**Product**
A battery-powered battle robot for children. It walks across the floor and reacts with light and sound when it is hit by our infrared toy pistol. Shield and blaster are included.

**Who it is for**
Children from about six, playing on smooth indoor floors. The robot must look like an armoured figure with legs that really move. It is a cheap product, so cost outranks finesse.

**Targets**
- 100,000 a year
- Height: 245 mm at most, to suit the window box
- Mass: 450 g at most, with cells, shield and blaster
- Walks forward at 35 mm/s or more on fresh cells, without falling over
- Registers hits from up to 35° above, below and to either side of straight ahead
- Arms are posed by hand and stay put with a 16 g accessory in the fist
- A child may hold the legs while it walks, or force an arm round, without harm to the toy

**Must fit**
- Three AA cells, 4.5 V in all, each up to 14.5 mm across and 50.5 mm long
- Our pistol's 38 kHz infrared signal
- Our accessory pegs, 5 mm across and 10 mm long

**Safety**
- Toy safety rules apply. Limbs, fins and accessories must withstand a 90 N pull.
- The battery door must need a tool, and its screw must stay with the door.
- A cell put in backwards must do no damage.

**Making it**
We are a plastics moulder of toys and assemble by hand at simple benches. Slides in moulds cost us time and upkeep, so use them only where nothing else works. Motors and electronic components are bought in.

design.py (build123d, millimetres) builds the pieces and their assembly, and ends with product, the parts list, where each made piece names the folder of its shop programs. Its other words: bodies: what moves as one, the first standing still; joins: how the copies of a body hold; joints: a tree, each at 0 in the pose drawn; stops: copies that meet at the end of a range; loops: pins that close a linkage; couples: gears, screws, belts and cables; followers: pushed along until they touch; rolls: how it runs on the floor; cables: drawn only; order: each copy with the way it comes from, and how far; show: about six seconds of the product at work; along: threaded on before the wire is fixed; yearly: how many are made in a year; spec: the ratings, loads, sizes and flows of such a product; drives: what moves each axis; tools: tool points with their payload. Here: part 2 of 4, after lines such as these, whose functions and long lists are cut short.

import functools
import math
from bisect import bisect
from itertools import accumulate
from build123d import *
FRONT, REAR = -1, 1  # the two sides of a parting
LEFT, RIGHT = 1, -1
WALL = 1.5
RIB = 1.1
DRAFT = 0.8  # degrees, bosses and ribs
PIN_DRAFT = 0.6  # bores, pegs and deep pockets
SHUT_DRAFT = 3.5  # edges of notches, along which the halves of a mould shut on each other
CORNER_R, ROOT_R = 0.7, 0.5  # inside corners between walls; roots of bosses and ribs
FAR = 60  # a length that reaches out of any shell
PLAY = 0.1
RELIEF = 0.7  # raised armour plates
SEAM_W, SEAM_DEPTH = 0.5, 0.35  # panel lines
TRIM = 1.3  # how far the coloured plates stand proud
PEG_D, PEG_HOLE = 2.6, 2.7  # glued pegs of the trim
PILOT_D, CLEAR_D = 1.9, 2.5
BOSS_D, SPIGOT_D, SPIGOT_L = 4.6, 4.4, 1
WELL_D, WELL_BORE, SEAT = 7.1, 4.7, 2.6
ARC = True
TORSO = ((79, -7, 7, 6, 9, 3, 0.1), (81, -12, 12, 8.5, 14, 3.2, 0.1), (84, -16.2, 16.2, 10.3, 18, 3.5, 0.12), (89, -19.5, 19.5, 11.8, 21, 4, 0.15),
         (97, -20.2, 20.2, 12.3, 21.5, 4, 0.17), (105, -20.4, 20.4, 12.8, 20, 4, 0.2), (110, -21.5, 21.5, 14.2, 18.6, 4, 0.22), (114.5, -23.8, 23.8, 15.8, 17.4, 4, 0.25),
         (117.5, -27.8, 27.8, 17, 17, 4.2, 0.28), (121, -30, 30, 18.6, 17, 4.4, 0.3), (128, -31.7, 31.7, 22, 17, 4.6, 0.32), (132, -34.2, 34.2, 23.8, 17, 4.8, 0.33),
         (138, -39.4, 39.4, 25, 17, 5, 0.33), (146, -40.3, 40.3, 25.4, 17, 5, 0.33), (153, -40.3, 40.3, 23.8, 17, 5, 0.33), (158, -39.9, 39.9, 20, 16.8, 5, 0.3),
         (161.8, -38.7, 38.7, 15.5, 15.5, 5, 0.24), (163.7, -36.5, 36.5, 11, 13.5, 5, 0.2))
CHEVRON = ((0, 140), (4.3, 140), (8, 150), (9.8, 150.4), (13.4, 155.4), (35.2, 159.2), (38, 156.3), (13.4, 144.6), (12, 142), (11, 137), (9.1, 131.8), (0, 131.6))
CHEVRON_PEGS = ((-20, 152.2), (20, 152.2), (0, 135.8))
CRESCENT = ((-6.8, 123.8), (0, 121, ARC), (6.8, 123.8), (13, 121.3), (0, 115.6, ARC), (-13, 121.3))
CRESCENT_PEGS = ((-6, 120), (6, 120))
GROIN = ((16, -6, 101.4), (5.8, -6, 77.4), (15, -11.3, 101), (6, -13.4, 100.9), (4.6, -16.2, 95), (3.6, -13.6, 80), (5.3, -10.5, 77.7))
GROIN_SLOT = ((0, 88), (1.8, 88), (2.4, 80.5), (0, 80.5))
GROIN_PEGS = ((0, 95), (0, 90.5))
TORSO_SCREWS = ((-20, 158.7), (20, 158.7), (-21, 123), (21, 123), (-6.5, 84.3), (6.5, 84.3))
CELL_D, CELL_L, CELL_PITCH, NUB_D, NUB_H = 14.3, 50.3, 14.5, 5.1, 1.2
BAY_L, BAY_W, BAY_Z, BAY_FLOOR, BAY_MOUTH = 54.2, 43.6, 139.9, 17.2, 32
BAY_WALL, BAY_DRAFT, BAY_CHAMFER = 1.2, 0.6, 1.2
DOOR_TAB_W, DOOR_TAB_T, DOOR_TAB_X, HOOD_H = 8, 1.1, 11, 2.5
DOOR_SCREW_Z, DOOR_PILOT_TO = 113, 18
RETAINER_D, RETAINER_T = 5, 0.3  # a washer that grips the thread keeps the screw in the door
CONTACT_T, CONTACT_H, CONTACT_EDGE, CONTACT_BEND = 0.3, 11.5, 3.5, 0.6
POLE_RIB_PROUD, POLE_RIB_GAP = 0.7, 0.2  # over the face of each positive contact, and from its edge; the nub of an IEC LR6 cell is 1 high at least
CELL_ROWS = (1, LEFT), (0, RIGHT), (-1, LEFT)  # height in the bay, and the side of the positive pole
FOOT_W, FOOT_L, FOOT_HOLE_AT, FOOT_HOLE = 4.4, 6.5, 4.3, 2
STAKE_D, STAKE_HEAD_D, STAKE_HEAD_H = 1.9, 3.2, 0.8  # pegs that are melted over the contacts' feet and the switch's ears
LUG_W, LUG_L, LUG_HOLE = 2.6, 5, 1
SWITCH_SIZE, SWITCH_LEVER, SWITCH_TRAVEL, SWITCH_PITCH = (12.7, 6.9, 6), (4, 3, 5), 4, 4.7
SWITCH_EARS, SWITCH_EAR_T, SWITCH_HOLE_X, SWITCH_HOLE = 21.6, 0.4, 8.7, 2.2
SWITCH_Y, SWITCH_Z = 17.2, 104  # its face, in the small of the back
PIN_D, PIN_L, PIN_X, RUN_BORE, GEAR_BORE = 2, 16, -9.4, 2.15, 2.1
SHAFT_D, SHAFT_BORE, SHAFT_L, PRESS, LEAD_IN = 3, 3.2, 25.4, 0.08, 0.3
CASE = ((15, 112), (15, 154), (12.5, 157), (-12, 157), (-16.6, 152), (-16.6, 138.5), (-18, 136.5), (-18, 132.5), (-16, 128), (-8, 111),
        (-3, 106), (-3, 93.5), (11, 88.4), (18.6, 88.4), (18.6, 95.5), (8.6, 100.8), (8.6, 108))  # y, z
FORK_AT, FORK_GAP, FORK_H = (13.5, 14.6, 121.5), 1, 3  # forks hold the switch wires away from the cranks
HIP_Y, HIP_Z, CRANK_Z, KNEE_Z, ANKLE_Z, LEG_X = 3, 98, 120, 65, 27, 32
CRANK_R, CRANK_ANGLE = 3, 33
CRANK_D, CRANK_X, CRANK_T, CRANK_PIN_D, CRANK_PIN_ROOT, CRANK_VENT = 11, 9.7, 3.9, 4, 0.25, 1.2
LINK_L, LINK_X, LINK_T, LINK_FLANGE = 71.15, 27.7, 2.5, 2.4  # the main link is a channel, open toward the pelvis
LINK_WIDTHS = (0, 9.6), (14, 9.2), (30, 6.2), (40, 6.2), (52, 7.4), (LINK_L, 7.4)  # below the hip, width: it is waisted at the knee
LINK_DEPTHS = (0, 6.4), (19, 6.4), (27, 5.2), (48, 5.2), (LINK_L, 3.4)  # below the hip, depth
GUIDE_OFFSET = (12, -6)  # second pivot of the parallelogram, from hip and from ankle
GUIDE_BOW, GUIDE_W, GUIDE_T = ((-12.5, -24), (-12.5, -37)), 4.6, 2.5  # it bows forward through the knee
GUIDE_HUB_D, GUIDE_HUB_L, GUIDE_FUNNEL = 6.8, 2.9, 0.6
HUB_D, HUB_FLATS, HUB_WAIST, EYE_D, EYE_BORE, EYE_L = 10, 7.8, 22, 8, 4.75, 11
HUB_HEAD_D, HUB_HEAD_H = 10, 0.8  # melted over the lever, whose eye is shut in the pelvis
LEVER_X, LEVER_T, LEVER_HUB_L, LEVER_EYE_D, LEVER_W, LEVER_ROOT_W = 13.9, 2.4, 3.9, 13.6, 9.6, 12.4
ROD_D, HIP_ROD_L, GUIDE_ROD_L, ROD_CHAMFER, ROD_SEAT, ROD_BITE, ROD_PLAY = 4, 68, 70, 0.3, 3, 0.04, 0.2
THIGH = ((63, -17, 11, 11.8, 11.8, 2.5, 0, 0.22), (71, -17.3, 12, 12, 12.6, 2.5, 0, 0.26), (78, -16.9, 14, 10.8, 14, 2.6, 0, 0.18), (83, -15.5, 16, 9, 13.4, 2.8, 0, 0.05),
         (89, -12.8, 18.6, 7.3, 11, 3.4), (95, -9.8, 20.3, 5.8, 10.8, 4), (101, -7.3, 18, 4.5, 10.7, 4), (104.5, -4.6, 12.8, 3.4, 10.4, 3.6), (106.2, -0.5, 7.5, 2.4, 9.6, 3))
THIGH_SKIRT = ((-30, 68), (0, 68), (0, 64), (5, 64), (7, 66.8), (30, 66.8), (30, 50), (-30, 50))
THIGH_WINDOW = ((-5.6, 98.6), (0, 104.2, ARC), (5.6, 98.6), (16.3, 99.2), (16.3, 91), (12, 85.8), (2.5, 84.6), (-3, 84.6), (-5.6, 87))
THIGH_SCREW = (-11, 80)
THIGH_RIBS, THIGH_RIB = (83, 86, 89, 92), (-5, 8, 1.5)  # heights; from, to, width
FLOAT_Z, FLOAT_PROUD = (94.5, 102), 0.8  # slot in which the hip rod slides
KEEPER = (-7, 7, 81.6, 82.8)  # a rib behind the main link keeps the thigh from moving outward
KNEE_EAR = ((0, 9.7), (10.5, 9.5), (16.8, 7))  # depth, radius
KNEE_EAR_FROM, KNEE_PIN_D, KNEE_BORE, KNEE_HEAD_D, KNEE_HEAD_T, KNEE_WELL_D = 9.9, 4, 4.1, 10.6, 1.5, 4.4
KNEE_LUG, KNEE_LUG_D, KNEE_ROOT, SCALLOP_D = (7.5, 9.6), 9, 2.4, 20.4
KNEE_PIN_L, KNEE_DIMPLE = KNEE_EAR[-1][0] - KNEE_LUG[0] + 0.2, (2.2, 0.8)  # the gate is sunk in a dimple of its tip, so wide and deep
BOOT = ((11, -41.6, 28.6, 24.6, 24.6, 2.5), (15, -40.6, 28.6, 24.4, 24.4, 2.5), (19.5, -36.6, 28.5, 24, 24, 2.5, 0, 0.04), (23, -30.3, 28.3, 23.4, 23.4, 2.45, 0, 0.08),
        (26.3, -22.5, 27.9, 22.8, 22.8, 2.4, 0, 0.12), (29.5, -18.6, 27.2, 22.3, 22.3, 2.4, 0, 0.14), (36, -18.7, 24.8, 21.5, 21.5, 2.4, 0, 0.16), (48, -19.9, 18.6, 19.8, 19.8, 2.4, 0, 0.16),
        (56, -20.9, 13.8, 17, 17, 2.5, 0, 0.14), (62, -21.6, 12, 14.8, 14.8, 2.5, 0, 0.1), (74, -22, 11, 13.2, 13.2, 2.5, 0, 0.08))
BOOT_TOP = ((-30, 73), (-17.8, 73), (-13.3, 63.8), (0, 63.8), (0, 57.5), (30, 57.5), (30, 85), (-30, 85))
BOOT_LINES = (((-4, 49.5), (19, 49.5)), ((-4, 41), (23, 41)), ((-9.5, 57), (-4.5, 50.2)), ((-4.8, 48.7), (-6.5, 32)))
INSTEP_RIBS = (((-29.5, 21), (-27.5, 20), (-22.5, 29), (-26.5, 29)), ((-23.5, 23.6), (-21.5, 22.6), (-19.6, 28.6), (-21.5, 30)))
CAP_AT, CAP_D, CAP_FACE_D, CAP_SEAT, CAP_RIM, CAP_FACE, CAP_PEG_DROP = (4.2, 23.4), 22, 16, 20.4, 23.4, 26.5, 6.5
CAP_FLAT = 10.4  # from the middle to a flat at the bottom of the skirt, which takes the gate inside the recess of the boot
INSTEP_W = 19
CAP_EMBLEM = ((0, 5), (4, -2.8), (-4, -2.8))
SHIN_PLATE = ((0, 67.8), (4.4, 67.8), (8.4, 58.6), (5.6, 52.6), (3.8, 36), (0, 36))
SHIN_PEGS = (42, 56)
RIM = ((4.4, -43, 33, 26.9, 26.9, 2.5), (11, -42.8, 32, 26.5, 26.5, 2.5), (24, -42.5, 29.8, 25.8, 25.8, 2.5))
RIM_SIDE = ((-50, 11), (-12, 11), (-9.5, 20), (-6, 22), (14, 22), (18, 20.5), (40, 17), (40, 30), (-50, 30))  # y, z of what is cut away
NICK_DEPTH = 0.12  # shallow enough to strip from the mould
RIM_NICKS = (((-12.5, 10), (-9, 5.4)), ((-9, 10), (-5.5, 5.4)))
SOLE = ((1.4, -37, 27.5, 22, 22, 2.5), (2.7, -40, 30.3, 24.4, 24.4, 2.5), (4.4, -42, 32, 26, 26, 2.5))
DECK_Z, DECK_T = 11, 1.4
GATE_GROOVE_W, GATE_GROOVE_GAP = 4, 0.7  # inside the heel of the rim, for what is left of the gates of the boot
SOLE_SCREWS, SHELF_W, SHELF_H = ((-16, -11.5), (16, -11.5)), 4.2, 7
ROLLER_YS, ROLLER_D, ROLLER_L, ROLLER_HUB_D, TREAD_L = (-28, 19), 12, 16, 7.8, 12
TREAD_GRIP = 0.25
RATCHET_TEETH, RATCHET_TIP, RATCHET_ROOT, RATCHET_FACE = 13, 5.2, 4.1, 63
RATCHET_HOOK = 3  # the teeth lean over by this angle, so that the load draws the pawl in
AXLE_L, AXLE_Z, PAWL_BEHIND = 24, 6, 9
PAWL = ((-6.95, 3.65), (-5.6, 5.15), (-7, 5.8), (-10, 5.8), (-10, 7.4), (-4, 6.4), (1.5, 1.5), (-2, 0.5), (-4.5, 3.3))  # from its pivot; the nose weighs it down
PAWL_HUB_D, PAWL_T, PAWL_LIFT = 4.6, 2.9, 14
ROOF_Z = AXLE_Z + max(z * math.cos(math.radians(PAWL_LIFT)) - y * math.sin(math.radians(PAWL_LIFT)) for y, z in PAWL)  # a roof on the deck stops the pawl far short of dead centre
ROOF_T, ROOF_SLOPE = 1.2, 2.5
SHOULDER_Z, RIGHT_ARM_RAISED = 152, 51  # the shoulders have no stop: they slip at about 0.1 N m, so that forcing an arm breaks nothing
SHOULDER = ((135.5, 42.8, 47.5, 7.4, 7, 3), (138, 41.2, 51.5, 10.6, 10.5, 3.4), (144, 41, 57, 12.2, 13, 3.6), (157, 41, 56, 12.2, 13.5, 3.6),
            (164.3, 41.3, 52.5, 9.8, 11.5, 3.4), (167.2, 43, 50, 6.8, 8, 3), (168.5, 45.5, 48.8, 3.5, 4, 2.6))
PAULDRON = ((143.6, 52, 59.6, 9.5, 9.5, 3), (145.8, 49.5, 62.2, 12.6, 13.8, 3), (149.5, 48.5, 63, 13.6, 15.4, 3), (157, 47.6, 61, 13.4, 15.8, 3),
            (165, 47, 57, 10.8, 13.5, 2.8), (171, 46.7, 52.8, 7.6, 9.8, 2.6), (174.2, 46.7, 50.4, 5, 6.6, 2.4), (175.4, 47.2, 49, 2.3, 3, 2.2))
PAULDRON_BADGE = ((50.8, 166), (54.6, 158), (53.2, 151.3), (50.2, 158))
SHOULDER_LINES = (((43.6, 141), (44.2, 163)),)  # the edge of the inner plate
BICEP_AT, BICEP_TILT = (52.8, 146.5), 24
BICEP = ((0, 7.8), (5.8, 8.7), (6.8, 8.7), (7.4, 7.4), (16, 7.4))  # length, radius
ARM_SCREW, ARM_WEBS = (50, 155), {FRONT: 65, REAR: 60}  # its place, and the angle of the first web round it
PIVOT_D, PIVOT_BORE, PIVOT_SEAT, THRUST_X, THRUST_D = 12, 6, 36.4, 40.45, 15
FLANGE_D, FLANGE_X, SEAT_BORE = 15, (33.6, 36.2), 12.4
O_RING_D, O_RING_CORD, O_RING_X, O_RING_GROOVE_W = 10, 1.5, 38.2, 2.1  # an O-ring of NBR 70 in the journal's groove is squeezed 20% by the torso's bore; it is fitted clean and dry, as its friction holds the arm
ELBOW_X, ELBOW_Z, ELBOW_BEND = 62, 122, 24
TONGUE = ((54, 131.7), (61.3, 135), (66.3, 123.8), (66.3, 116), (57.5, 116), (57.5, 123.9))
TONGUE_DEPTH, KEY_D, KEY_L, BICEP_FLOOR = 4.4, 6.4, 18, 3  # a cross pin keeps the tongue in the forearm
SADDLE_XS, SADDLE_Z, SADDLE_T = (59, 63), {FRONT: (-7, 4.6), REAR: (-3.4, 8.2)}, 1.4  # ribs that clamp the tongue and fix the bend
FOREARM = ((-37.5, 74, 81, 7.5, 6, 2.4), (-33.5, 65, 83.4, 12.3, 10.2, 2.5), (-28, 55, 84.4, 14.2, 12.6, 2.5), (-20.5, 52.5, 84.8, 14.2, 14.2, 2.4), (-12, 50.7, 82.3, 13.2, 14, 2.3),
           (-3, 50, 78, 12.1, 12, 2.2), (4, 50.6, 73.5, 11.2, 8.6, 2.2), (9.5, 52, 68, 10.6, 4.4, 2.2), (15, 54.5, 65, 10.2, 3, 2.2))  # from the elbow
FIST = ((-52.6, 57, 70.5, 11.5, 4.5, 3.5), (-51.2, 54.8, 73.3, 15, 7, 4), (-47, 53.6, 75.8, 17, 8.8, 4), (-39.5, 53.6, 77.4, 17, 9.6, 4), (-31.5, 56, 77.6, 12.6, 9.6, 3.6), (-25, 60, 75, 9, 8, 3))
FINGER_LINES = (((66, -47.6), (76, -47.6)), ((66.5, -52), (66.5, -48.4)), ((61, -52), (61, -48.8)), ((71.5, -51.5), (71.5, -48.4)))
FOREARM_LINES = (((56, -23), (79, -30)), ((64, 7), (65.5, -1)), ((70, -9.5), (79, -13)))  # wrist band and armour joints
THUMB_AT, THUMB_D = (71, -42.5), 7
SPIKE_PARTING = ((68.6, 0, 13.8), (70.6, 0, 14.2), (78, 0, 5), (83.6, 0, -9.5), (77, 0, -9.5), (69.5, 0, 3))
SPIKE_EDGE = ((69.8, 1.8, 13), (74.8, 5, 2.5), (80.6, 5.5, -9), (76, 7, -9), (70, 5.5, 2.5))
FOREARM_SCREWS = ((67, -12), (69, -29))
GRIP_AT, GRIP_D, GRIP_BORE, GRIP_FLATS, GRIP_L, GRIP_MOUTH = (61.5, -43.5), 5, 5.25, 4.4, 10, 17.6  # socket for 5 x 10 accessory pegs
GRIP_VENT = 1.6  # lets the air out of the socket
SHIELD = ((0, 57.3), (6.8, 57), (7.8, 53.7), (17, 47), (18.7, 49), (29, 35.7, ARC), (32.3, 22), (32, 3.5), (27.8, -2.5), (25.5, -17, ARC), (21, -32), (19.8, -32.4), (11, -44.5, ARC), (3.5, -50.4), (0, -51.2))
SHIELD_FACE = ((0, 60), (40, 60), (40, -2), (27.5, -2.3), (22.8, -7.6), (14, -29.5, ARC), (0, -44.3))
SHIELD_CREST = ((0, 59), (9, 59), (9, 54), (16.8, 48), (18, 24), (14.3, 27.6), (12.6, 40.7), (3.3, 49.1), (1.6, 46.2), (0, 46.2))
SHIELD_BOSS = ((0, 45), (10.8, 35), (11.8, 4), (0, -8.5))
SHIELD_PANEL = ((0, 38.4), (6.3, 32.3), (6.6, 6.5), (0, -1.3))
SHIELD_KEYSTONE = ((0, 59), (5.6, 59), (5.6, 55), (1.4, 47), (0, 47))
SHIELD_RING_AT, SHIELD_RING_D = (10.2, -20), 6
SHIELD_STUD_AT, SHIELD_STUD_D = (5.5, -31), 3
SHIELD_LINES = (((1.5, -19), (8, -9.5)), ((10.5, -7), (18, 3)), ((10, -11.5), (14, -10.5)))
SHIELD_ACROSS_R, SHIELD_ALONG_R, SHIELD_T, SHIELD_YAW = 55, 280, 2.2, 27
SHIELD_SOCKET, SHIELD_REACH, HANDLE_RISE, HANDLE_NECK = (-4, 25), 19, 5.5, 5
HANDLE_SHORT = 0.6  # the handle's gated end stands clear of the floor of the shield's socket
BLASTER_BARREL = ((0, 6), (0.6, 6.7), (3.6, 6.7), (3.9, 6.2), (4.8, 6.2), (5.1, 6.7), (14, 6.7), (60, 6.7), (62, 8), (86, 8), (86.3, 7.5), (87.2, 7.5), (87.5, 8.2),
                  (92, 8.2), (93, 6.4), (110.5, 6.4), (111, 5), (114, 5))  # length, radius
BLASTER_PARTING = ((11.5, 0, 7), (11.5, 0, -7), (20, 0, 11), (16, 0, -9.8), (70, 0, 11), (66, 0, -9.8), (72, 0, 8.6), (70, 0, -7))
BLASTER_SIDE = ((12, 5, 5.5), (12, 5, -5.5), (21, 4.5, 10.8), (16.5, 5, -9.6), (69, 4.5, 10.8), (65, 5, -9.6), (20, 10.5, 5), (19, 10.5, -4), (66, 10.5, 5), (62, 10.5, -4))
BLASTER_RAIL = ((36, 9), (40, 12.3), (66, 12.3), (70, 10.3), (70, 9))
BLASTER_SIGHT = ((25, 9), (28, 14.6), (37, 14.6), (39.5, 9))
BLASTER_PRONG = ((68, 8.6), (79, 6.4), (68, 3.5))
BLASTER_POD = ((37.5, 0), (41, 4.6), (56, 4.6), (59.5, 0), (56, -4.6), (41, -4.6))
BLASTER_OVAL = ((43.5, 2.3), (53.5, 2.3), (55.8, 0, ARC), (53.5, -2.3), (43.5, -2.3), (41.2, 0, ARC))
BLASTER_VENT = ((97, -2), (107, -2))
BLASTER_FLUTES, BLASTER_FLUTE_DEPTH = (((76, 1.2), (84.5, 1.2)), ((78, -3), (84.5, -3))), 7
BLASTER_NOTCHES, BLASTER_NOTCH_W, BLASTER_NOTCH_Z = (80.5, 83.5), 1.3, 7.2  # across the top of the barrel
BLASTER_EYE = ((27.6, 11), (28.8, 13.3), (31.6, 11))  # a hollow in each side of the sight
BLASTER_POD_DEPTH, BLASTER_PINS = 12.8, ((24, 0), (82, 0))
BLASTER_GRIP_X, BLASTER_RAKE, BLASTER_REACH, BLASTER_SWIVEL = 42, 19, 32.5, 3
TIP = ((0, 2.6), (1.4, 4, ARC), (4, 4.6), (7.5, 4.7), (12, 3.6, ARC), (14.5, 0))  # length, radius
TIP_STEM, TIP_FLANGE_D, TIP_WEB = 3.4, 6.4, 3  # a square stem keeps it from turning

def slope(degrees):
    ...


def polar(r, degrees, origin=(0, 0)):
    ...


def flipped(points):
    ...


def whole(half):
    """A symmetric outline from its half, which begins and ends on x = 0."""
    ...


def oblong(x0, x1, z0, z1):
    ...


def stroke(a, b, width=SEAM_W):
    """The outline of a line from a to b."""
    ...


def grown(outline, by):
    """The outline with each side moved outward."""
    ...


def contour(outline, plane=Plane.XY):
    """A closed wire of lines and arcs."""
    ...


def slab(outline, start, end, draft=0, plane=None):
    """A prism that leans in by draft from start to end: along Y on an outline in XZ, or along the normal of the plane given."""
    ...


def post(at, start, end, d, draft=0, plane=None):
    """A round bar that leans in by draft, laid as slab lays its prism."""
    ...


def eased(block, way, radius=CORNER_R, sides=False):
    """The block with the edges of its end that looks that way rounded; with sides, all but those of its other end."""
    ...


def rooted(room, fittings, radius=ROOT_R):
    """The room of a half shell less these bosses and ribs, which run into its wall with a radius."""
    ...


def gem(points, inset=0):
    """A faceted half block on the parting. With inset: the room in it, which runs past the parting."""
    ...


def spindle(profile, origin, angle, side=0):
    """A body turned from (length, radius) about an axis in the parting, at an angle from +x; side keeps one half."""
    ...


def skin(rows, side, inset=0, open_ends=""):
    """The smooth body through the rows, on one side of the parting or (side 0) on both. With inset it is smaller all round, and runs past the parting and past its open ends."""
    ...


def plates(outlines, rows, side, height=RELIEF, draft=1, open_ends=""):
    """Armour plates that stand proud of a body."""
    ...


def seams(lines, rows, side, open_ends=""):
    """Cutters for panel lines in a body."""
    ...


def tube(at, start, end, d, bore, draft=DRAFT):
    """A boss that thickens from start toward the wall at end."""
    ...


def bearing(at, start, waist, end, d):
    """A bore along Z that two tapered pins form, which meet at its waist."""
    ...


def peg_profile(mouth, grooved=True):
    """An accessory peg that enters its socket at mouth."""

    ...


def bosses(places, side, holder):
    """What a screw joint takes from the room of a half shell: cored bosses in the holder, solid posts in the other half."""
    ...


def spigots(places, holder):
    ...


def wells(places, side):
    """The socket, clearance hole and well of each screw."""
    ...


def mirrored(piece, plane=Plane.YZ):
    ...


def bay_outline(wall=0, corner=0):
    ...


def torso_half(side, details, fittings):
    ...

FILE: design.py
def door_windows():
    top = BAY_Z + BAY_W / 2
    return [slab(oblong(x - DOOR_TAB_W / 2 - 0.2, x + DOOR_TAB_W / 2 + 0.2, top - 0.5, top + FAR), BAY_MOUTH, BAY_MOUTH + DOOR_TAB_T + PLAY) for x in (-DOOR_TAB_X, DOOR_TAB_X)]


def stakes(staked):
    """The pegs through the contacts' feet and the switch's ears, as moulded or as melted over."""
    seats = [((way * (BAY_L / 2 - FOOT_HOLE_AT), BAY_Z + up * CELL_PITCH / 2), BAY_FLOOR, CONTACT_T, REAR) for way in (LEFT, RIGHT) for up in (-1, 1)]
    seats += [((way * SWITCH_HOLE_X, SWITCH_Z), SWITCH_Y, SWITCH_EAR_T, FRONT) for way in (LEFT, RIGHT)]
    proud = STAKE_HEAD_H * (1 if staked else (STAKE_HEAD_D / STAKE_D) ** 2)
    pegs = [post(at, y, y + side * (sheet + proud), STAKE_D) for at, y, sheet, side in seats]
    return pegs + [post(at, y + side * sheet, y + side * (sheet + proud), STAKE_HEAD_D) for at, y, sheet, side in seats if staked]


def pole_rib(k, way):
    """A rib with a ramp beside a positive contact: a cell's nub reaches past it, the flat end of a reversed cell does not."""
    z = BAY_Z + k * CELL_PITCH + (1 if k > 0 else -1) * (CONTACT_EDGE + POLE_RIB_GAP + RIB / 2)
    face, back = way * (BAY_L / 2 - CONTACT_T - POLE_RIB_PROUD), way * (BAY_L + BAY_WALL) / 2
    rib = slab(oblong(face, back, z - RIB / 2, z + RIB / 2), BAY_FLOOR - PLAY, BAY_MOUTH, BAY_DRAFT)
    return rib.cut(slab(((face, BAY_FLOOR + CONTACT_H), (back, BAY_MOUTH), (face, BAY_MOUTH)), z - RIB, z + RIB, plane=Plane.XY))


def torso_rear(staked):
    top, boss_top, (fork_x, fork_y, fork_z) = BAY_Z + BAY_W / 2, BAY_MOUTH - RETAINER_T, FORK_AT
    hood = slab(oblong(-DOOR_TAB_X - DOOR_TAB_W, DOOR_TAB_X + DOOR_TAB_W, top + 0.2, top + BAY_WALL + 0.15), BAY_MOUTH, BAY_MOUTH + HOOD_H)
    door_boss = [post((0, DOOR_SCREW_Z), boss_top, 12, BOSS_D, -DRAFT), slab(oblong(-0.8, 0.8, DOOR_SCREW_Z, BAY_Z - BAY_W / 2), boss_top, 12, -DRAFT)]
    switch_pads = [post((way * SWITCH_HOLE_X, SWITCH_Z), SWITCH_Y, 24, STAKE_HEAD_D + 0.8, -DRAFT) for way in (LEFT, RIGHT)]
    forks = [slab(oblong(way * fork_x + k * FORK_GAP / 2, way * fork_x + k * (FORK_GAP / 2 + RIB), fork_z - FORK_H / 2, fork_z + FORK_H / 2), fork_y - WALL, 24, -DRAFT)
             for way in (LEFT, RIGHT) for k in (-1, 1)]
    slot = SWITCH_LEVER[0] + SWITCH_TRAVEL + 1, SWITCH_LEVER[1] + 1
    dividers = [slab(oblong(-12, 12, z - 0.6, z + 0.6), BAY_FLOOR - 1, BAY_FLOOR + 2.8) for z in (BAY_Z - CELL_PITCH / 2, BAY_Z + CELL_PITCH / 2)]  # between the cells
    bay = rooted(eased(slab(bay_outline(), BAY_FLOOR, BAY_MOUTH + PLAY, -BAY_DRAFT), (0, FRONT, 0), sides=True), dividers)
    with BuildPart() as torso:
        add(torso_half(REAR, [[hood, *door_boss]], [*switch_pads, *forks]))
        add(bay, mode=Mode.SUBTRACT)
        add([pole_rib(k, way) for k, way in CELL_ROWS])
        add(stakes(staked))
        add([*wells(TORSO_SCREWS, REAR), *door_windows(), post((0, DOOR_SCREW_Z), BAY_MOUTH, DOOR_PILOT_TO, PILOT_D, PIN_DRAFT)], mode=Mode.SUBTRACT)
        with BuildSketch(Plane.XZ.offset(-CASE[0][0] + 3)):
            with Locations((0, SWITCH_Z)):
                Rectangle(*slot)
        extrude(amount=-12, mode=Mode.SUBTRACT)
        with BuildSketch(Plane.XZ.offset(-BAY_FLOOR - CORNER_R)):  # slots for the solder lugs
            with Locations(*[(way * (BAY_L / 2 - 0.6), BAY_Z + way * CELL_PITCH) for way in (LEFT, RIGHT)]):
                Rectangle(1.2, LUG_W + 0.6)
        extrude(amount=WALL + 2 * CORNER_R, mode=Mode.SUBTRACT)
    return torso.part


def make_torso_rear():
    return torso_rear(staked=True)


def make_battery_door():
    top = BAY_Z + BAY_W / 2
    with BuildPart() as door:
        with BuildSketch(Plane.XZ.offset(-BAY_MOUTH)):
            with Locations((0, BAY_Z - BAY_WALL / 2)):
                RectangleRounded(BAY_L + 2 * BAY_WALL, BAY_W + BAY_WALL, 1.5)
            with Locations((0, DOOR_SCREW_Z + 2)):
                SlotOverall(WELL_D + 4, WELL_D, rotation=90)
            with Locations((0, DOOR_SCREW_Z)):
                Circle(CLEAR_D / 2, mode=Mode.SUBTRACT)
        extrude(amount=-WALL)
        with BuildSketch(Plane.XZ.offset(-BAY_MOUTH)):
            with Locations((-DOOR_TAB_X, top), (DOOR_TAB_X, top)):
                Rectangle(DOOR_TAB_W, 2 * BAY_WALL + 0.2)
        extrude(amount=-DOOR_TAB_T)
    return door.part


def chest_trim(outline, pegs):
    """A coloured plate that lies on the chest, with pegs through the wall."""
    with BuildPart() as chest:
        add(skin(TORSO, FRONT, -PLAY))
        add([post(at, -FAR, -deep, PEG_D) for at, deep in pegs], mode=Mode.SUBTRACT)
    with BuildPart() as trim:
        add(slab(outline, -2, -FAR))
        add(skin(TORSO, FRONT, -TRIM), mode=Mode.INTERSECT)
        add(chest.part, mode=Mode.SUBTRACT)
    return trim.part


def make_chevron():
    return chest_trim(whole(CHEVRON), zip(CHEVRON_PEGS, (18.3, 18.3, 22.3)))


def make_crescent():
    return chest_trim(CRESCENT, [(at, 15.3) for at in CRESCENT_PEGS])


def groin_form(inset=0):
    back = GROIN[0][1]
    return Pos(0, back, 0) * gem([(x, y - back, z) for x, y, z in (*GROIN, *flipped(GROIN))], inset)


def make_groin_plate():
    with BuildPart() as room:
        add(groin_form(WALL - 0.2))
        add(skin(TORSO, FRONT, -PLAY))
        add([post(at, -FAR, -10.2, PEG_D) for at in GROIN_PEGS], mode=Mode.SUBTRACT)
    with BuildPart() as slot:
        add(slab(whole(GROIN_SLOT), 0, -FAR))
        add(groin_form(SEAM_DEPTH), mode=Mode.SUBTRACT)
    with BuildPart() as plate:
        add(groin_form())
        add([room.part, slot.part], mode=Mode.SUBTRACT)
    return plate.part


# ---------------------------------------------------------------- arms


def pivot_profile():
    """The flange that is trapped in the torso, the journal with the ring's groove, and the collar that bears on the torso's side."""
    (inner, outer), a, b = FLANGE_X, O_RING_X - O_RING_GROOVE_W / 2, O_RING_X + O_RING_GROOVE_W / 2
    groove = (a - PLAY / 2, PIVOT_D / 2), (a, O_RING_D / 2), (b, O_RING_D / 2), (b + PLAY / 2, PIVOT_D / 2)
    return ((inner, FLANGE_D / 2 - 0.5), (inner + 0.5, FLANGE_D / 2), (outer - PLAY, FLANGE_D / 2), (outer, PIVOT_D / 2), *groove,
            (THRUST_X - PLAY, PIVOT_D / 2), (THRUST_X, THRUST_D / 2), (THRUST_X + 4, THRUST_D / 2))


def upper_arm_form(side, inset=0):
    bicep = [(s, BICEP[-1][1] - inset) for s in (0, BICEP[-1][0] - BICEP_FLOOR * inset / WALL)] if inset else BICEP
    bore = [(FLANGE_X[0] - 2, PIVOT_BORE / 2 + WALL - inset), (THRUST_X + 5, PIVOT_BORE / 2 + WALL - inset)]
    with BuildPart() as form:
        add(skin(SHOULDER, side, inset))
        add(skin(PAULDRON, side, inset))
        add(spindle(bicep, BICEP_AT, BICEP_TILT - 90, side))
        add(spindle(bore if inset else pivot_profile(), (0, SHOULDER_Z), 0, side))
    return form.part

def upper_arm_half(side):
    key = spindle(((-KEY_L / 2, KEY_D / 2), (KEY_L / 2, KEY_D / 2)), (ELBOW_X, ELBOW_Z), 0, side)
    web = oblong(BOSS_D / 2 - 0.5, 25, -RIB / 2, RIB / 2)  # four of them tie the boss to the walls
    webs = [slab([polar(a, turn, polar(b, turn + 90, ARM_SCREW)) for a, b in web], side * 0.5, side * 20, -PIN_DRAFT) for turn in range(ARM_WEBS[side], 360, 90)]
    room = rooted(upper_arm_form(side, WALL), [*bosses([ARM_SCREW], side, FRONT), *webs])
    with BuildPart() as half:
        add(upper_arm_form(side))
        if side == FRONT:
            add(seams(SHOULDER_LINES, SHOULDER, side) & slab(oblong(0, FAR, 0, 4 * FAR), -FLANGE_D / 2 - 0.5, -FAR), mode=Mode.SUBTRACT)
        add([slab(TONGUE, 0, side * TONGUE_DEPTH, DRAFT), key])
        if side == FRONT:
            add(plates([PAULDRON_BADGE], PAULDRON, side))
        add(room, mode=Mode.SUBTRACT)
        if side == FRONT:
            add(spigots([ARM_SCREW], FRONT))
        else:
            add(wells([ARM_SCREW], side), mode=Mode.SUBTRACT)
    return half.part


@functools.cache
def make_left_upper_arm_front():
    return upper_arm_half(FRONT)


@functools.cache
def make_left_upper_arm_rear():
    return upper_arm_half(REAR)


def make_right_upper_arm_front():
    return mirrored(make_left_upper_arm_front())


def make_right_upper_arm_rear():
    return mirrored(make_left_upper_arm_rear())


FOREARM_PLACE = Pos(0, 0, ELBOW_Z) * Rot(-ELBOW_BEND, 0, 0)


def forearm_form(side, inset=0):
    with BuildPart() as form:
        add(skin(FOREARM, side, inset, "top"))
        add(skin(FIST, side, inset))
    return form.part


def above_cuff():
    """What lies beyond the forearm's mouth, which is square to the bicep."""
    cuff_end = polar(BICEP[-1][0] + 0.6, BICEP_TILT - 90, BICEP_AT)
    return FOREARM_PLACE.inverse() * slab([polar(a, BICEP_TILT, polar(b, BICEP_TILT + 90, cuff_end)) for a, b in oblong(-30, 30, 0, 30)], -30, 30)


def forearm_half(side):
    spike = gem([*SPIKE_PARTING, *((x, side * y, z) for x, y, z in SPIKE_EDGE)])
    key_ribs = [slab(oblong(x - SADDLE_T / 2, x + SADDLE_T / 2, -KEY_D, KEY_D / 2 + SADDLE_T), -side, side * 20, -DRAFT) for x in (ELBOW_X - KEY_L / 2 + 1.2, ELBOW_X + KEY_L / 2 - 1.2)]
    between = FOREARM_PLACE.inverse() * slab(oblong(0, 2 * ELBOW_X, 0, 2 * ELBOW_Z), -side * FAR, side * TONGUE_DEPTH)
    saddles = [slab(oblong(x - SADDLE_T / 2, x + SADDLE_T / 2, *SADDLE_Z[side]), -side, side * 20, -DRAFT).cut(between) for x in SADDLE_XS]
    socket = [post(GRIP_AT, GRIP_L - GRIP_MOUTH + WALL + 0.5, -20, GRIP_D + 2 * WALL, -DRAFT)] if side == FRONT else []
    with BuildPart() as room:
        add(forearm_form(side, WALL))
        add([*bosses(FOREARM_SCREWS, side, FRONT), *key_ribs, *saddles, *socket], mode=Mode.SUBTRACT)
    with BuildPart() as half:
        add(forearm_form(side))
        if side == FRONT:
            add(seams(FOREARM_LINES, FOREARM, side, "top"), mode=Mode.SUBTRACT)
        add(above_cuff(), mode=Mode.SUBTRACT)
        add(spike)
        if side == FRONT:
            add(seams(FINGER_LINES, FIST, side), mode=Mode.SUBTRACT)
            add([post(GRIP_AT, -12, -GRIP_MOUTH, GRIP_D + 2 * WALL), post(THUMB_AT, -12, -GRIP_MOUTH + 0.3, THUMB_D, 5)])
        add(room.part, mode=Mode.SUBTRACT)
        add(post((0, 0), ELBOW_X - KEY_L / 2, ELBOW_X + KEY_L / 2, KEY_D + PLAY, plane=Plane.YZ), mode=Mode.SUBTRACT)
        if side == FRONT:
            add(spigots(FOREARM_SCREWS, FRONT))
            add([post(GRIP_AT, -GRIP_MOUTH, GRIP_L + 0.2 - GRIP_MOUTH, GRIP_BORE, PIN_DRAFT), post(GRIP_AT, -GRIP_MOUTH, 1 - GRIP_MOUTH, GRIP_BORE + 0.6, 30),
                 post(GRIP_AT, -GRIP_MOUTH, 0, GRIP_VENT), post(THUMB_AT, 0.9 - GRIP_MOUTH, -FAR, THUMB_D / 2)], mode=Mode.SUBTRACT)
        else:
            add(wells(FOREARM_SCREWS, side), mode=Mode.SUBTRACT)
    return half.part


@functools.cache
def make_left_forearm_front():
    return forearm_half(FRONT)


@functools.cache
def make_left_forearm_rear():
    return forearm_half(REAR)


def make_right_forearm_front():
    return mirrored(make_left_forearm_front())


def make_right_forearm_rear():
    return mirrored(make_left_forearm_rear())


# ---------------------------------------------------------------- shield and blaster


@functools.cache
def shield_dome(height):
    """All that lies behind the shield's face, raised by height."""
    radius = SHIELD_ACROSS_R + height
    (x, y) = polar(radius, -50, (0, SHIELD_ACROSS_R))
    with BuildPart() as dome:
        with BuildSketch(Plane.XY):
            add(Face(contour([(-x, y), (0, -height, ARC), (x, y), (x, FAR), (-x, FAR)])))
        revolve(axis=Axis((0, SHIELD_ALONG_R, 0), (1, 0, 0)), revolution_arc=32)
    return dome.part.rotate(Axis((0, SHIELD_ALONG_R, 0), (1, 0, 0)), -16)


def shield_layer(cutters, height):
    with BuildPart() as layer:
        add(cutters)
        add(shield_dome(height), mode=Mode.INTERSECT)
    return layer.part


def make_shield():
    rings = [tube(at, -9, 30, SHIELD_RING_D, SHIELD_RING_D - 2.4, 0) for at in (SHIELD_RING_AT, *flipped([SHIELD_RING_AT]))]
    ribs = [slab(stroke(*line, 1.2), -9, 30) for line in (*SHIELD_LINES, *map(flipped, SHIELD_LINES))]
    with BuildPart() as hollow:
        add(shield_dome(-SHIELD_T))
        add(tube(SHIELD_SOCKET, SHIELD_REACH - HANDLE_NECK, -5, GRIP_D + 2.4, GRIP_D + PLAY), mode=Mode.SUBTRACT)
    with BuildPart() as shield:
        add(shield_layer(slab(whole(SHIELD), -9, 30), -0.7))
        add(shield_layer(slab(whole(SHIELD_FACE), -9, 30), 0))
        add(shield_layer([slab(whole(SHIELD_CREST), -9, 30), slab(whole(SHIELD_BOSS), -9, 30)], 0.8))
        add(shield_layer([slab(whole(SHIELD_PANEL), -9, 30), slab(whole(SHIELD_KEYSTONE), -9, 30)], 1.5))
        add(shield_layer([*rings, *ribs, *(post(at, -9, 30, SHIELD_STUD_D) for at in (SHIELD_STUD_AT, *flipped([SHIELD_STUD_AT])))], 0.4))
        add(slab(whole(SHIELD), -9, 30), mode=Mode.INTERSECT)
        add(hollow.part, mode=Mode.SUBTRACT)
    return shield.part


# The handle's peg stands in the fist, and its arm points along the shield's axis
FIST_AXIS = Vector(0, *polar(1, 180 - RIGHT_ARM_RAISED - ELBOW_BEND))
SHIELD_AXIS = Vector(*polar(1, SHIELD_YAW - 90))
HANDLE_ANGLE = FIST_AXIS.get_angle(SHIELD_AXIS)


def make_shield_handle():
    with BuildPart() as handle:
        add(spindle(((0, GRIP_D / 2), *peg_profile(HANDLE_RISE)), (0, 0), -90))
        add(spindle(((0, GRIP_D / 2), *peg_profile(HANDLE_NECK - HANDLE_SHORT, grooved=False)), (0, 0), 90 - HANDLE_ANGLE))
        Sphere(GRIP_D / 2 + 0.3)
        Box(FAR, GRIP_FLATS, FAR, mode=Mode.INTERSECT)
    return handle.part


def blaster_form(side, inset=0):
    (tail, _), (muzzle, _) = BLASTER_BARREL[0], BLASTER_BARREL[-1]
    bore = [(tail + inset, 6.2 - inset), (62, 6.2 - inset), (63, 7.5 - inset), (91, 7.5 - inset), (92, 6.4 - inset), (109, 6.4 - inset), (110, 5 - inset), (muzzle - inset, 5 - inset)]
    with BuildPart() as form:
        add(spindle(bore if inset else BLASTER_BARREL, (0, 0), 0, side))
        add(gem([*BLASTER_PARTING, *((x, side * y, z) for x, y, z in BLASTER_SIDE)], inset))
        if inset:
            add(eased(slab(grown(BLASTER_POD, -inset), 0, side * (BLASTER_POD_DEPTH - inset), DRAFT), (0, side, 0), sides=True))
        else:
            add(slab(grown(BLASTER_POD, 0.9), side * 8, side * BLASTER_POD_DEPTH, 10))
    return form.part


def muzzle_notch():
    half = TIP_STEM / 2 + PLAY
    return slab(oblong(-half, half, -half, half), BLASTER_BARREL[-1][0] - 4, BLASTER_BARREL[-1][0] + 4, plane=Plane.YZ)


def blaster_half(side):
    down, at = -90 - BLASTER_RAKE, (BLASTER_GRIP_X, 0)
    butt = BLASTER_REACH - GRIP_MOUTH
    grip = [polar(a, down, polar(b, down + 90, at)) for a, b in oblong(6, butt - PLAY, -4.5, 4.5)]
    peg = spindle(((butt - 2, GRIP_D / 2), *peg_profile(butt)), at, down, side)
    pins = [tube(p, -side, side * 12, BOSS_D + 0.4, PEG_HOLE + PLAY / 2) if side == REAR else post(p, -side, side * 12, PEG_D + 0.8, -DRAFT) for p in BLASTER_PINS]
    room = rooted(blaster_form(side, WALL), pins)
    with BuildPart() as half:
        add(blaster_form(side))
        add([slab(BLASTER_RAIL, 0, side * 3.4, 4), slab(BLASTER_SIGHT, 0, side * 3, 4), slab(BLASTER_PRONG, 0, side * 5.6, 2), slab(grip, 0, side * 3.4, 2), peg])
        add(slab(BLASTER_OVAL, side * BLASTER_POD_DEPTH, side * (BLASTER_POD_DEPTH + 0.6)))
        add(room, mode=Mode.SUBTRACT)
        add([muzzle_notch(), slab(stroke(*BLASTER_VENT, 1.2), side * 5.6, side * 9)], mode=Mode.SUBTRACT)
        add([slab(stroke(*line, 1.2), side * BLASTER_FLUTE_DEPTH, side * 9) for line in BLASTER_FLUTES], mode=Mode.SUBTRACT)
        add([slab(oblong(x - BLASTER_NOTCH_W / 2, x + BLASTER_NOTCH_W / 2, BLASTER_NOTCH_Z, 9), -side, side * 6, -2) for x in BLASTER_NOTCHES], mode=Mode.SUBTRACT)
        add(slab(BLASTER_EYE, side * 1.2, side * 3.2), mode=Mode.SUBTRACT)
        if side == FRONT:
            add([post(p, 0, 2.8, PEG_D) for p in BLASTER_PINS])
    return half.part


def make_blaster_outer():
    return blaster_half(FRONT)


def make_blaster_inner():
    return blaster_half(REAR)


def make_blaster_tip():
    neck = -WALL - 0.8
    with BuildPart() as tip:
        add(spindle(TIP, (0, 0), 0))
        with BuildSketch(Plane.YZ.offset(neck)):
            Rectangle(TIP_STEM, TIP_STEM)
        extrude(amount=1 - neck)
        with BuildSketch(Plane.YZ.offset(neck)):
            Circle(TIP_FLANGE_D / 2)
        extrude(amount=-1.4)
        with BuildSketch(Plane.YZ.offset(TIP[1][0] + 0.8)):  # four flutes
            with GridLocations(TIP_WEB + 5, TIP_WEB + 5, 2, 2):
                Rectangle(5, 5)
        extrude(amount=TIP[-1][0], mode=Mode.SUBTRACT)
    return tip.part


# ---------------------------------------------------------------- legs

KNEE = 0, KNEE_Z
ANKLE_POSTS = (0, ANKLE_Z), (GUIDE_OFFSET[0], ANKLE_Z + GUIDE_OFFSET[1])


def knee_ear(side, inset=0):
    profile = [(r - inset, side * (deep - (inset + KNEE_HEAD_T * bool(inset)) * (deep == KNEE_EAR[-1][0]) - inset * (deep == 0))) for deep, r in KNEE_EAR]
    face = Face(contour([*profile, (0, profile[-1][1]), (0, profile[0][1])], Plane.XY.offset(KNEE_Z)))
    return Solid.revolve(face, 360, Axis((0, 0, KNEE_Z), (0, 1, 0)))


def thigh_relief(side):
    """Room under the ear for the boot's lug; the skirt's edge rises toward the parting."""
    return slab(THIGH_SKIRT, side * KNEE_EAR_FROM, -side, -SHUT_DRAFT)


def thigh_half(side):
    """The outer half (FRONT) or the inner half of the left thigh."""
    face = KNEE_EAR[-1][0]
    fork = [oblong(way * (ROD_D / 2 + 0.15), way * (ROD_D / 2 + 1.5), *FLOAT_Z) for way in (-1, 1)]
    fittings = [post(KNEE, side * KNEE_EAR_FROM, side * face, KNEE_PIN_D + 3, -DRAFT), *bosses([THIGH_SCREW], side, REAR)]
    if side == FRONT:
        fittings += [slab(rib, 1, -8, -PIN_DRAFT) for rib in fork]
    else:
        fittings.append(slab(oblong(*KEEPER), LEG_X - LINK_X - LINK_T + LINK_DEPTHS[0][1] + 0.3, 20, -DRAFT))
    with BuildPart() as room:
        add(skin(THIGH, side, WALL, "bottom"))
        add(knee_ear(side, WALL))
        add(fittings, mode=Mode.SUBTRACT)
    with BuildPart() as half:
        add(skin(THIGH, side, 0, "bottom"))
        add(slab(THIGH_SKIRT, -side, side * FAR), mode=Mode.SUBTRACT)
        if side == FRONT:
            add(plates([oblong(THIGH_RIB[0], THIGH_RIB[1], z, z + THIGH_RIB[2]) for z in THIGH_RIBS], THIGH, side, draft=0, open_ends="bottom"))
        add(knee_ear(side))
        add(room.part, mode=Mode.SUBTRACT)
        add(thigh_relief(side), mode=Mode.SUBTRACT)
        add([post(KNEE, side * face, 0, KNEE_PIN_D + PLAY / 4, -PIN_DRAFT), post(KNEE, side * (face - KNEE_HEAD_T), side * FAR, KNEE_HEAD_D + PLAY)], mode=Mode.SUBTRACT)
        if side == FRONT:
            add([slab(rib, 0, FLOAT_PROUD, 15) for rib in fork])
            add(wells([THIGH_SCREW], side), mode=Mode.SUBTRACT)
        else:
            add(slab(THIGH_WINDOW, 3, FAR), mode=Mode.SUBTRACT)
            add(spigots([THIGH_SCREW], REAR))
    return half.part


@functools.cache
def make_left_thigh_outer():
    return thigh_half(FRONT)


@functools.cache
def make_left_thigh_inner():
    return thigh_half(REAR)


def make_right_thigh_outer():
    return mirrored(make_left_thigh_outer(), Plane.XZ)


def make_right_thigh_inner():
    return mirrored(make_left_thigh_inner(), Plane.XZ)


def knee_pin(well):
    """A flush head and a shank on which the boot's lug turns."""
    with BuildPart() as pin:
        with BuildSketch():
            Circle(KNEE_HEAD_D / 2)
        extrude(amount=-KNEE_HEAD_T)
        with BuildSketch():
            Circle(KNEE_PIN_D / 2)
        extrude(amount=-KNEE_PIN_L, taper=PIN_DRAFT)
        chamfer(pin.edges().sort_by(Axis.Z)[0], 0.4)
        add(post((0, 0), -KNEE_PIN_L, KNEE_DIMPLE[1] - KNEE_PIN_L, KNEE_DIMPLE[0], 25, Plane.XY), mode=Mode.SUBTRACT)
        if well:
            add([post((0, 0), 0, -0.8, KNEE_WELL_D, 45, Plane.XY), post((0, 0), 0, 3 - KNEE_PIN_L, KNEE_PIN_D / 2, PIN_DRAFT, Plane.XY)], mode=Mode.SUBTRACT)
    return pin.part


def make_outer_knee_pin():
    return knee_pin(well=False)


def make_inner_knee_pin():
    return knee_pin(well=True)


def knee_lug_outline(radius):
    """The lug's eye and the sector that carries it down to the boot's wall."""
    return [polar(KNEE_LUG_D / 2, -10, KNEE), (*polar(KNEE_LUG_D / 2, 90, KNEE), ARC), polar(KNEE_LUG_D / 2, 190, KNEE),
            polar(radius, 235, KNEE), (*polar(radius, 270, KNEE), ARC), polar(radius, 305, KNEE)]


def shin_peg_notches():
    return [post((0, z), -FAR, -12, PEG_HOLE, plane=Plane.YZ) for z in SHIN_PEGS]


def scallop(side):
    """Room for the thigh's ear, which widens from the face of the lug."""
    return post(KNEE, -side, side * FAR, SCALLOP_D - 2 * (KNEE_LUG[1] + 1) * slope(SHUT_DRAFT), -SHUT_DRAFT)


def boot_half(side):
    ends, (lug_from, lug_to), shoulder = "bottom top", KNEE_LUG, EYE_L / 2 + 0.2
    screw_x, screw_y = SOLE_SCREWS[1]
    lug = slab(knee_lug_outline(SCALLOP_D / 2 + KNEE_ROOT), side * lug_from, side * FAR, -DRAFT)
    shelf = slab(oblong(screw_y - SHELF_W / 2, screw_y + SHELF_W / 2, DECK_Z - 2, DECK_Z + SHELF_H), side * (screw_x - 3), side * 30, -DRAFT)
    dish = post(CAP_AT, side * (CAP_SEAT - WALL), side * 30, CAP_D + 2 * WALL, -DRAFT)
    with BuildPart() as room:
        add(skin(BOOT, side, WALL, ends))
        add([lug, shelf, dish, *(post(at, side * shoulder, side * CAP_SEAT, WELL_D, -DRAFT) for at in ANKLE_POSTS)], mode=Mode.SUBTRACT)
    with BuildPart() as instep:
        add([slab(rib, 0, side * INSTEP_W / 2, 1) for rib in INSTEP_RIBS])
        add(skin(BOOT, side, -RELIEF, ends), mode=Mode.INTERSECT)
    with BuildPart() as top:
        add([slab(BOOT_TOP, -side, side * FAR), scallop(side)])
        add(slab(knee_lug_outline(SCALLOP_D / 2 + 1), side * lug_from, side * lug_to), mode=Mode.SUBTRACT)
    with BuildPart() as half:
        add(skin(BOOT, side, 0, ends))
        add(seams(BOOT_LINES, BOOT, side, ends), mode=Mode.SUBTRACT)
        add(instep.part)
        add(room.part, mode=Mode.SUBTRACT)
        add(top.part, mode=Mode.SUBTRACT)
        add([post(CAP_AT, side * CAP_SEAT, side * FAR, CAP_D + 2 * PLAY, -DRAFT), post((CAP_AT[0], CAP_AT[1] - CAP_PEG_DROP), side * 15, side * FAR, PEG_HOLE),
             post(KNEE, 0, side * FAR, KNEE_BORE), post((screw_y, side * screw_x), DECK_Z, DECK_Z + SHELF_H - 1, PILOT_D, PIN_DRAFT, Plane.XY), *shin_peg_notches(),
             *(post(at, side * (shoulder + SEAT), side * (CAP_SEAT + 1), WELL_BORE, -DRAFT) for at in ANKLE_POSTS)], mode=Mode.SUBTRACT)
        for at in ANKLE_POSTS:
            if side == FRONT:  # pegs for the links, into which the screws go
                add(post(at, -shoulder, shoulder + SPIGOT_L, BOSS_D, PIN_DRAFT))
                add(post(at, shoulder + SPIGOT_L, -shoulder + 1, PILOT_D, PIN_DRAFT), mode=Mode.SUBTRACT)
            else:
                add([post(at, 0, shoulder + SPIGOT_L, BOSS_D - PLAY), post(at, 0, CAP_SEAT, CLEAR_D)], mode=Mode.SUBTRACT)
    return half.part


def make_boot_peg_half():
    return boot_half(FRONT)


def make_boot_screw_half():
    return boot_half(REAR)


def boot_body(inset):
    """Both halves of the boot, toe toward -y."""
    return Rot(0, 0, 90) * skin(BOOT, 0, inset, "bottom top")


def make_shin_plate():
    with BuildPart() as shin:
        add(boot_body(-PLAY))
        add([post((0, z), -FAR, -deep, PEG_D) for z, deep in zip(SHIN_PEGS, (17.3, 19.3))], mode=Mode.SUBTRACT)
    with BuildPart() as plate:
        add(slab(whole(SHIN_PLATE), -8, -FAR))
        add(boot_body(-TRIM), mode=Mode.INTERSECT)
        add(shin.part, mode=Mode.SUBTRACT)
    return plate.part


def make_ankle_cap():
    rim, face = CAP_RIM - CAP_SEAT, CAP_FACE - CAP_SEAT
    with BuildPart() as cap:
        with BuildSketch(Plane.XZ):
            Polygon((CAP_D / 2, 0), (CAP_D / 2 - 0.05, rim), (CAP_FACE_D / 2, face - 0.4), (CAP_FACE_D / 2 - 1.2, face), (0, face), (0, face - WALL - 0.3),
                    (CAP_FACE_D / 2 - 1.8, face - WALL - 0.3), (CAP_D / 2 - WALL, rim - 1.1), (CAP_D / 2 - WALL + 0.1, 0), align=None)
        revolve(axis=Axis.Z)
        with BuildSketch(Plane.XY.offset(face)):
            Polygon(*CAP_EMBLEM, align=None)
        extrude(amount=-0.6, mode=Mode.SUBTRACT)
        with BuildSketch(Plane.XY.offset(-WALL - 0.5)):
            with Locations((0, -CAP_PEG_DROP)):
                Circle(PEG_D / 2)
        extrude(amount=face + 0.5)
        with BuildSketch(Plane.XY.offset(rim)):  # tab down the bevel
            with Locations((0, 1.6 - CAP_D / 2)):
                Trapezoid(7, 2.6, 70, rotation=180)
        extrude(amount=face - rim - 1, taper=5)
        add(slab(oblong(-3.8, 3.8, 0.4 - CAP_FLAT, WALL - CAP_FLAT), rim, 0, DRAFT, Plane.XY))  # the wall behind the flat
        add(slab(oblong(-FAR, FAR, -FAR, -CAP_FLAT), 0, face, -DRAFT, Plane.XY), mode=Mode.SUBTRACT)
    return cap.part


def foot_body(rows, inset=0, open_ends=""):
    return Rot(0, 0, 90) * skin(rows, 0, inset, open_ends)


AXLE_YS = (*ROLLER_YS, ROLLER_YS[0] + PAWL_BEHIND)


def roller_window(y):
    half = ROLLER_L / 2 + 0.4
    return slab(oblong(-half, half, y - ROLLER_D / 2 - 0.5, y + ROLLER_D / 2 + 0.5), -1, DECK_Z + 1, plane=Plane.XY)


def pawl_roof(wall):
    """The room over the toe roller and its pawl, grown by wall."""
    half, front, back = ROLLER_L / 2 + 0.4 + wall, ROLLER_YS[0] - ROLLER_D / 2 - 0.5 - wall, AXLE_YS[-1] + 3.5 + wall
    plan = oblong(-half, half, front, back)
    side = (front - 1, 0), (front - 1, ROOF_Z + wall - ROOF_SLOPE - 1), (front + ROOF_SLOPE, ROOF_Z + wall), (back + 1, ROOF_Z + wall), (back + 1, 0)
    roof = slab(plan, DECK_Z - DECK_T * (0.5 if wall else 1.5), ROOF_Z + 2, PIN_DRAFT, Plane.XY) & slab(side, -FAR, FAR, plane=Plane.YZ)
    return eased(roof.solid(), (0, 0, 1), ROOT_R + wall, sides=True)


def make_sole_rim():
    under = DECK_Z - DECK_T
    heel_room = tuple((z, BOOT[0][1] - gap, BOOT[0][2] + gap, BOOT[0][3] + gap, BOOT[0][4] + gap, BOOT[0][5]) for z, gap in ((DECK_Z, 0.15), (RIM[-1][0] + 1, 0.3)))
    with BuildPart() as room:
        add(foot_body(RIM, WALL, "bottom"))
        split(bisect_by=Plane.XY.offset(under), keep=Keep.BOTTOM)
        fillet(room.faces().sort_by(Axis.Z)[-1].edges(), CORNER_R)
        add([post((x, y), under + 1, AXLE_Z + PIN_D / 2 + 0.05, PIN_D - 0.1, plane=Plane.XY) for y in AXLE_YS for x in (-10.4, 10.4)], mode=Mode.SUBTRACT)  # bear on the axles
    gate_groove = slab(oblong(-GATE_GROOVE_W / 2, GATE_GROOVE_W / 2, BOOT[0][2] - 1, BOOT[0][2] + GATE_GROOVE_GAP), DECK_Z + 1, RIM[-1][0], -PIN_DRAFT, Plane.XY)
    with BuildPart() as nicks:
        add([slab(stroke(*line, 0.8), -FAR, FAR, plane=Plane.YZ) for line in RIM_NICKS])
        add(foot_body(RIM, NICK_DEPTH, "bottom"), mode=Mode.SUBTRACT)
    with BuildPart() as rim:
        add(foot_body(RIM))
        add([slab(RIM_SIDE, -FAR, FAR, plane=Plane.YZ), post(CAP_AT, -FAR, FAR, CAP_D + 0.4, plane=Plane.YZ)], mode=Mode.SUBTRACT)
        add(foot_body(heel_room), mode=Mode.SUBTRACT)
        add(pawl_roof(ROOF_T))
        fillet(rim.faces().filter_by_position(Axis.Z, DECK_Z - PLAY, DECK_Z + PLAY).sort_by(SortBy.AREA)[-1].inner_wires()[0].edges(), CORNER_R)
        add([room.part, nicks.part, pawl_roof(0), roller_window(ROLLER_YS[1]), gate_groove], mode=Mode.SUBTRACT)
        with Locations(*[(x, y, DECK_Z) for x, y in SOLE_SCREWS]):
            Hole(CLEAR_D / 2)
    return rim.part

def make_sole():
    under, floor = DECK_Z - DECK_T, SOLE[0][0] + 1
    with BuildPart() as sole:
        add(foot_body(SOLE))
        add(foot_body(SOLE, WALL - 0.1, "top"), mode=Mode.SUBTRACT)
        add([post(at, under, floor, WELL_D, -DRAFT, Plane.XY) for at in SOLE_SCREWS])
        for y in AXLE_YS:  # open bearings for the axles
            for way in (LEFT, RIGHT):
                add(slab(oblong(way * (ROLLER_L / 2 + 0.5), way * (AXLE_L / 2 + 1.3), y - 2.2, y + 2.2), AXLE_Z + 1.6, floor, -DRAFT, Plane.XY))
        add([slab(oblong(-AXLE_L / 2 - 0.15, AXLE_L / 2 + 0.15, y - PIN_D / 2 - 0.03, y + PIN_D / 2 + 0.03), AXLE_Z - PIN_D / 2, under, plane=Plane.XY) for y in AXLE_YS], mode=Mode.SUBTRACT)
        add([roller_window(y) for y in ROLLER_YS], mode=Mode.SUBTRACT)
        add([post(at, under - WALL, 0, WELL_BORE, -DRAFT, Plane.XY) for at in SOLE_SCREWS], mode=Mode.SUBTRACT)
        with Locations(*[(x, y, under) for x, y in SOLE_SCREWS]):
            Hole(CLEAR_D / 2)
    return sole.part


# ---------------------------------------------------------------- rollers and pawls


def make_roller():
    pitch = 360 / RATCHET_TEETH
    with BuildPart() as roller:
        with BuildSketch(Plane.XY.offset(-ROLLER_L / 2)):
            Circle(ROLLER_HUB_D / 2)
        extrude(amount=TREAD_L, taper=-PIN_DRAFT)
        chamfer(roller.edges().sort_by(Axis.Z)[0], 0.4)
        with BuildSketch(Plane.XY.offset(ROLLER_L / 2)):
            Polygon(*[polar(r, RATCHET_FACE + k * pitch - lean) for k in range(RATCHET_TEETH) for r, lean in ((RATCHET_ROOT, 0), (RATCHET_TIP, RATCHET_HOOK))], align=None)
        extrude(amount=TREAD_L - ROLLER_L)
        add(bearing((0, 0), -ROLLER_L, 0, ROLLER_L, RUN_BORE), mode=Mode.SUBTRACT)
    return roller.part


def make_tread():
    with BuildPart() as tread:
        with BuildSketch(Plane.XY.offset(-ROLLER_L / 2)):
            Circle(ROLLER_D / 2)
        extrude(amount=TREAD_L)
        chamfer(tread.edges().filter_by(GeomType.CIRCLE), 0.4)
        add(post((0, 0), -ROLLER_L / 2, ROLLER_L / 2, ROLLER_HUB_D - TREAD_GRIP, -PIN_DRAFT, Plane.XY), mode=Mode.SUBTRACT)
    return tread.part


def make_pawl():
    with BuildPart() as pawl:
        add([post((0, 0), ROLLER_L / 2 - PAWL_T, way * ROLLER_L / 2, PAWL_HUB_D, PIN_DRAFT, Plane.XY) for way in (-1, 1)])
        with BuildSketch(Plane.XY.offset(ROLLER_L / 2)):
            Polygon(*PAWL, align=None)
        extrude(amount=-PAWL_T)
        add(bearing((0, 0), -ROLLER_L, 0, ROLLER_L, RUN_BORE), mode=Mode.SUBTRACT)
    return pawl.part


# ---------------------------------------------------------------- links


def hub_square(less=0):
    """The square that carries the lever."""
    with BuildSketch() as square:
        Circle((HUB_D - less) / 2 - 0.3)
        Rectangle(HUB_FLATS - less, HUB_FLATS - less, mode=Mode.INTERSECT)
    return square.sketch


def link_outline(less=0):
    edge = [(wide / 2 - less, -below) for below, wide in LINK_WIDTHS]
    return [*flipped(edge), *edge[::-1]]


def main_link(staked):
    """The link with the end of its square as moulded, or as melted over."""
    square, bore, face = hub_square(), ROD_D + ROD_PLAY, LINK_X + LINK_T
    hole, deepest = math.pi * bore ** 2 / 4, face - LINK_DEPTHS[0][1] - 1
    proud = HUB_HEAD_H * (1 if staked else (math.pi * HUB_HEAD_D ** 2 / 4 - hole) / (square.area - hole))
    with BuildPart() as flanges:
        add(slab(link_outline(), LINK_X, deepest, DRAFT, Plane.XY))
        add(slab(link_outline(LINK_FLANGE), LINK_X, deepest, -DRAFT, Plane.XY), mode=Mode.SUBTRACT)
        add(slab([*((-below, face - deep) for below, deep in LINK_DEPTHS), (-LINK_L, face), (0, face)], -FAR, FAR, plane=Plane.YZ), mode=Mode.INTERSECT)
    with BuildPart() as link:
        with BuildSketch(Plane.XY.offset(LINK_X)):
            Circle(HUB_D / 2 + 0.1)
            Polygon(*link_outline(), align=None)
            with Locations((0, -LINK_L)):
                Circle(EYE_D / 2 + 0.2)
        extrude(amount=LINK_T)
        add(flanges.part)
        add([post((0, -LINK_L), start, LEG_X + way * EYE_L / 2, EYE_D, DRAFT, Plane.XY) for start, way in ((face, 1), (LINK_X, -1))])
        add(post((0, 0), LINK_X, LEVER_X + LEVER_HUB_L, HUB_D, DRAFT, Plane.XY))  # passes through the pelvis wall
        extrude(Pos(0, 0, LEVER_X - proud) * square, LEVER_HUB_L + proud)
        if staked:
            add(post((0, 0), LEVER_X, LEVER_X - proud, HUB_HEAD_D, plane=Plane.XY))
        add([*bearing((0, 0), 0, HUB_WAIST, FAR, bore), lead_in((0, 0), LEVER_X - proud, 1, bore + 0.2), *bearing((0, -LINK_L), 0, LEG_X, FAR, EYE_BORE)], mode=Mode.SUBTRACT)
    return link.part


def make_main_link():
    return main_link(staked=True)


def make_hip_lever():
    long, slot = CRANK_Z - HIP_Z, CRANK_PIN_D + 0.2
    with BuildPart() as lever:
        with BuildSketch(Plane.XY.offset(LEVER_X)):
            with Locations((0, (long + CRANK_R) / 2)):
                SlotCenterToCenter(long + CRANK_R, LEVER_W, rotation=90)
            Polygon(*whole(((0, 0), (LEVER_ROOT_W / 2, 0), (LEVER_W / 2, long - CRANK_R), (0, long - CRANK_R))), align=None)
            with Locations((0, long)):
                SlotCenterToCenter(2 * CRANK_R + 0.4, slot, rotation=90, mode=Mode.SUBTRACT)
        extrude(amount=LEVER_T)
        chamfer(lever.faces().sort_by(Axis.Z)[0].inner_wires()[0].edges(), 0.4)
        add(post((0, 0), LEVER_X, LEVER_X + LEVER_HUB_L, LEVER_EYE_D, DRAFT, Plane.XY))
        extrude(hub_square(PRESS), FAR, mode=Mode.SUBTRACT)
        chamfer(lever.faces().sort_by(Axis.Z)[-1].inner_wires()[0].edges(), LEAD_IN)
    return lever.part


def make_guide_link():
    path, bore = ((0, 0), *GUIDE_BOW, (0, -LINK_L)), ROD_D + ROD_PLAY
    with BuildPart() as link:
        with BuildSketch():
            for a, b in zip(path, path[1:]):
                Polygon(*stroke(a, b, GUIDE_W), align=None)
            with Locations(*GUIDE_BOW):
                Circle(GUIDE_W / 2 + 0.2)
            Circle(GUIDE_HUB_D / 2 + 0.2)
            with Locations(path[-1]):
                Circle(EYE_D / 2 + 0.2)
        extrude(amount=GUIDE_T / 2, both=True)
        for at, d, long in ((path[0], GUIDE_HUB_D, GUIDE_HUB_L), (path[-1], EYE_D, EYE_L)):
            add([post(at, way * GUIDE_T / 2, way * long / 2, d, DRAFT, Plane.XY) for way in (-1, 1)])
        add([post(path[0], -FAR, FAR, bore, plane=Plane.XY), *bearing(path[-1], -EYE_L, 0, EYE_L, EYE_BORE)], mode=Mode.SUBTRACT)
        add([post(path[0], way * GUIDE_HUB_L / 2, 0, bore + 2 * GUIDE_FUNNEL, 45, Plane.XY) for way in (-1, 1)], mode=Mode.SUBTRACT)
    return link.part
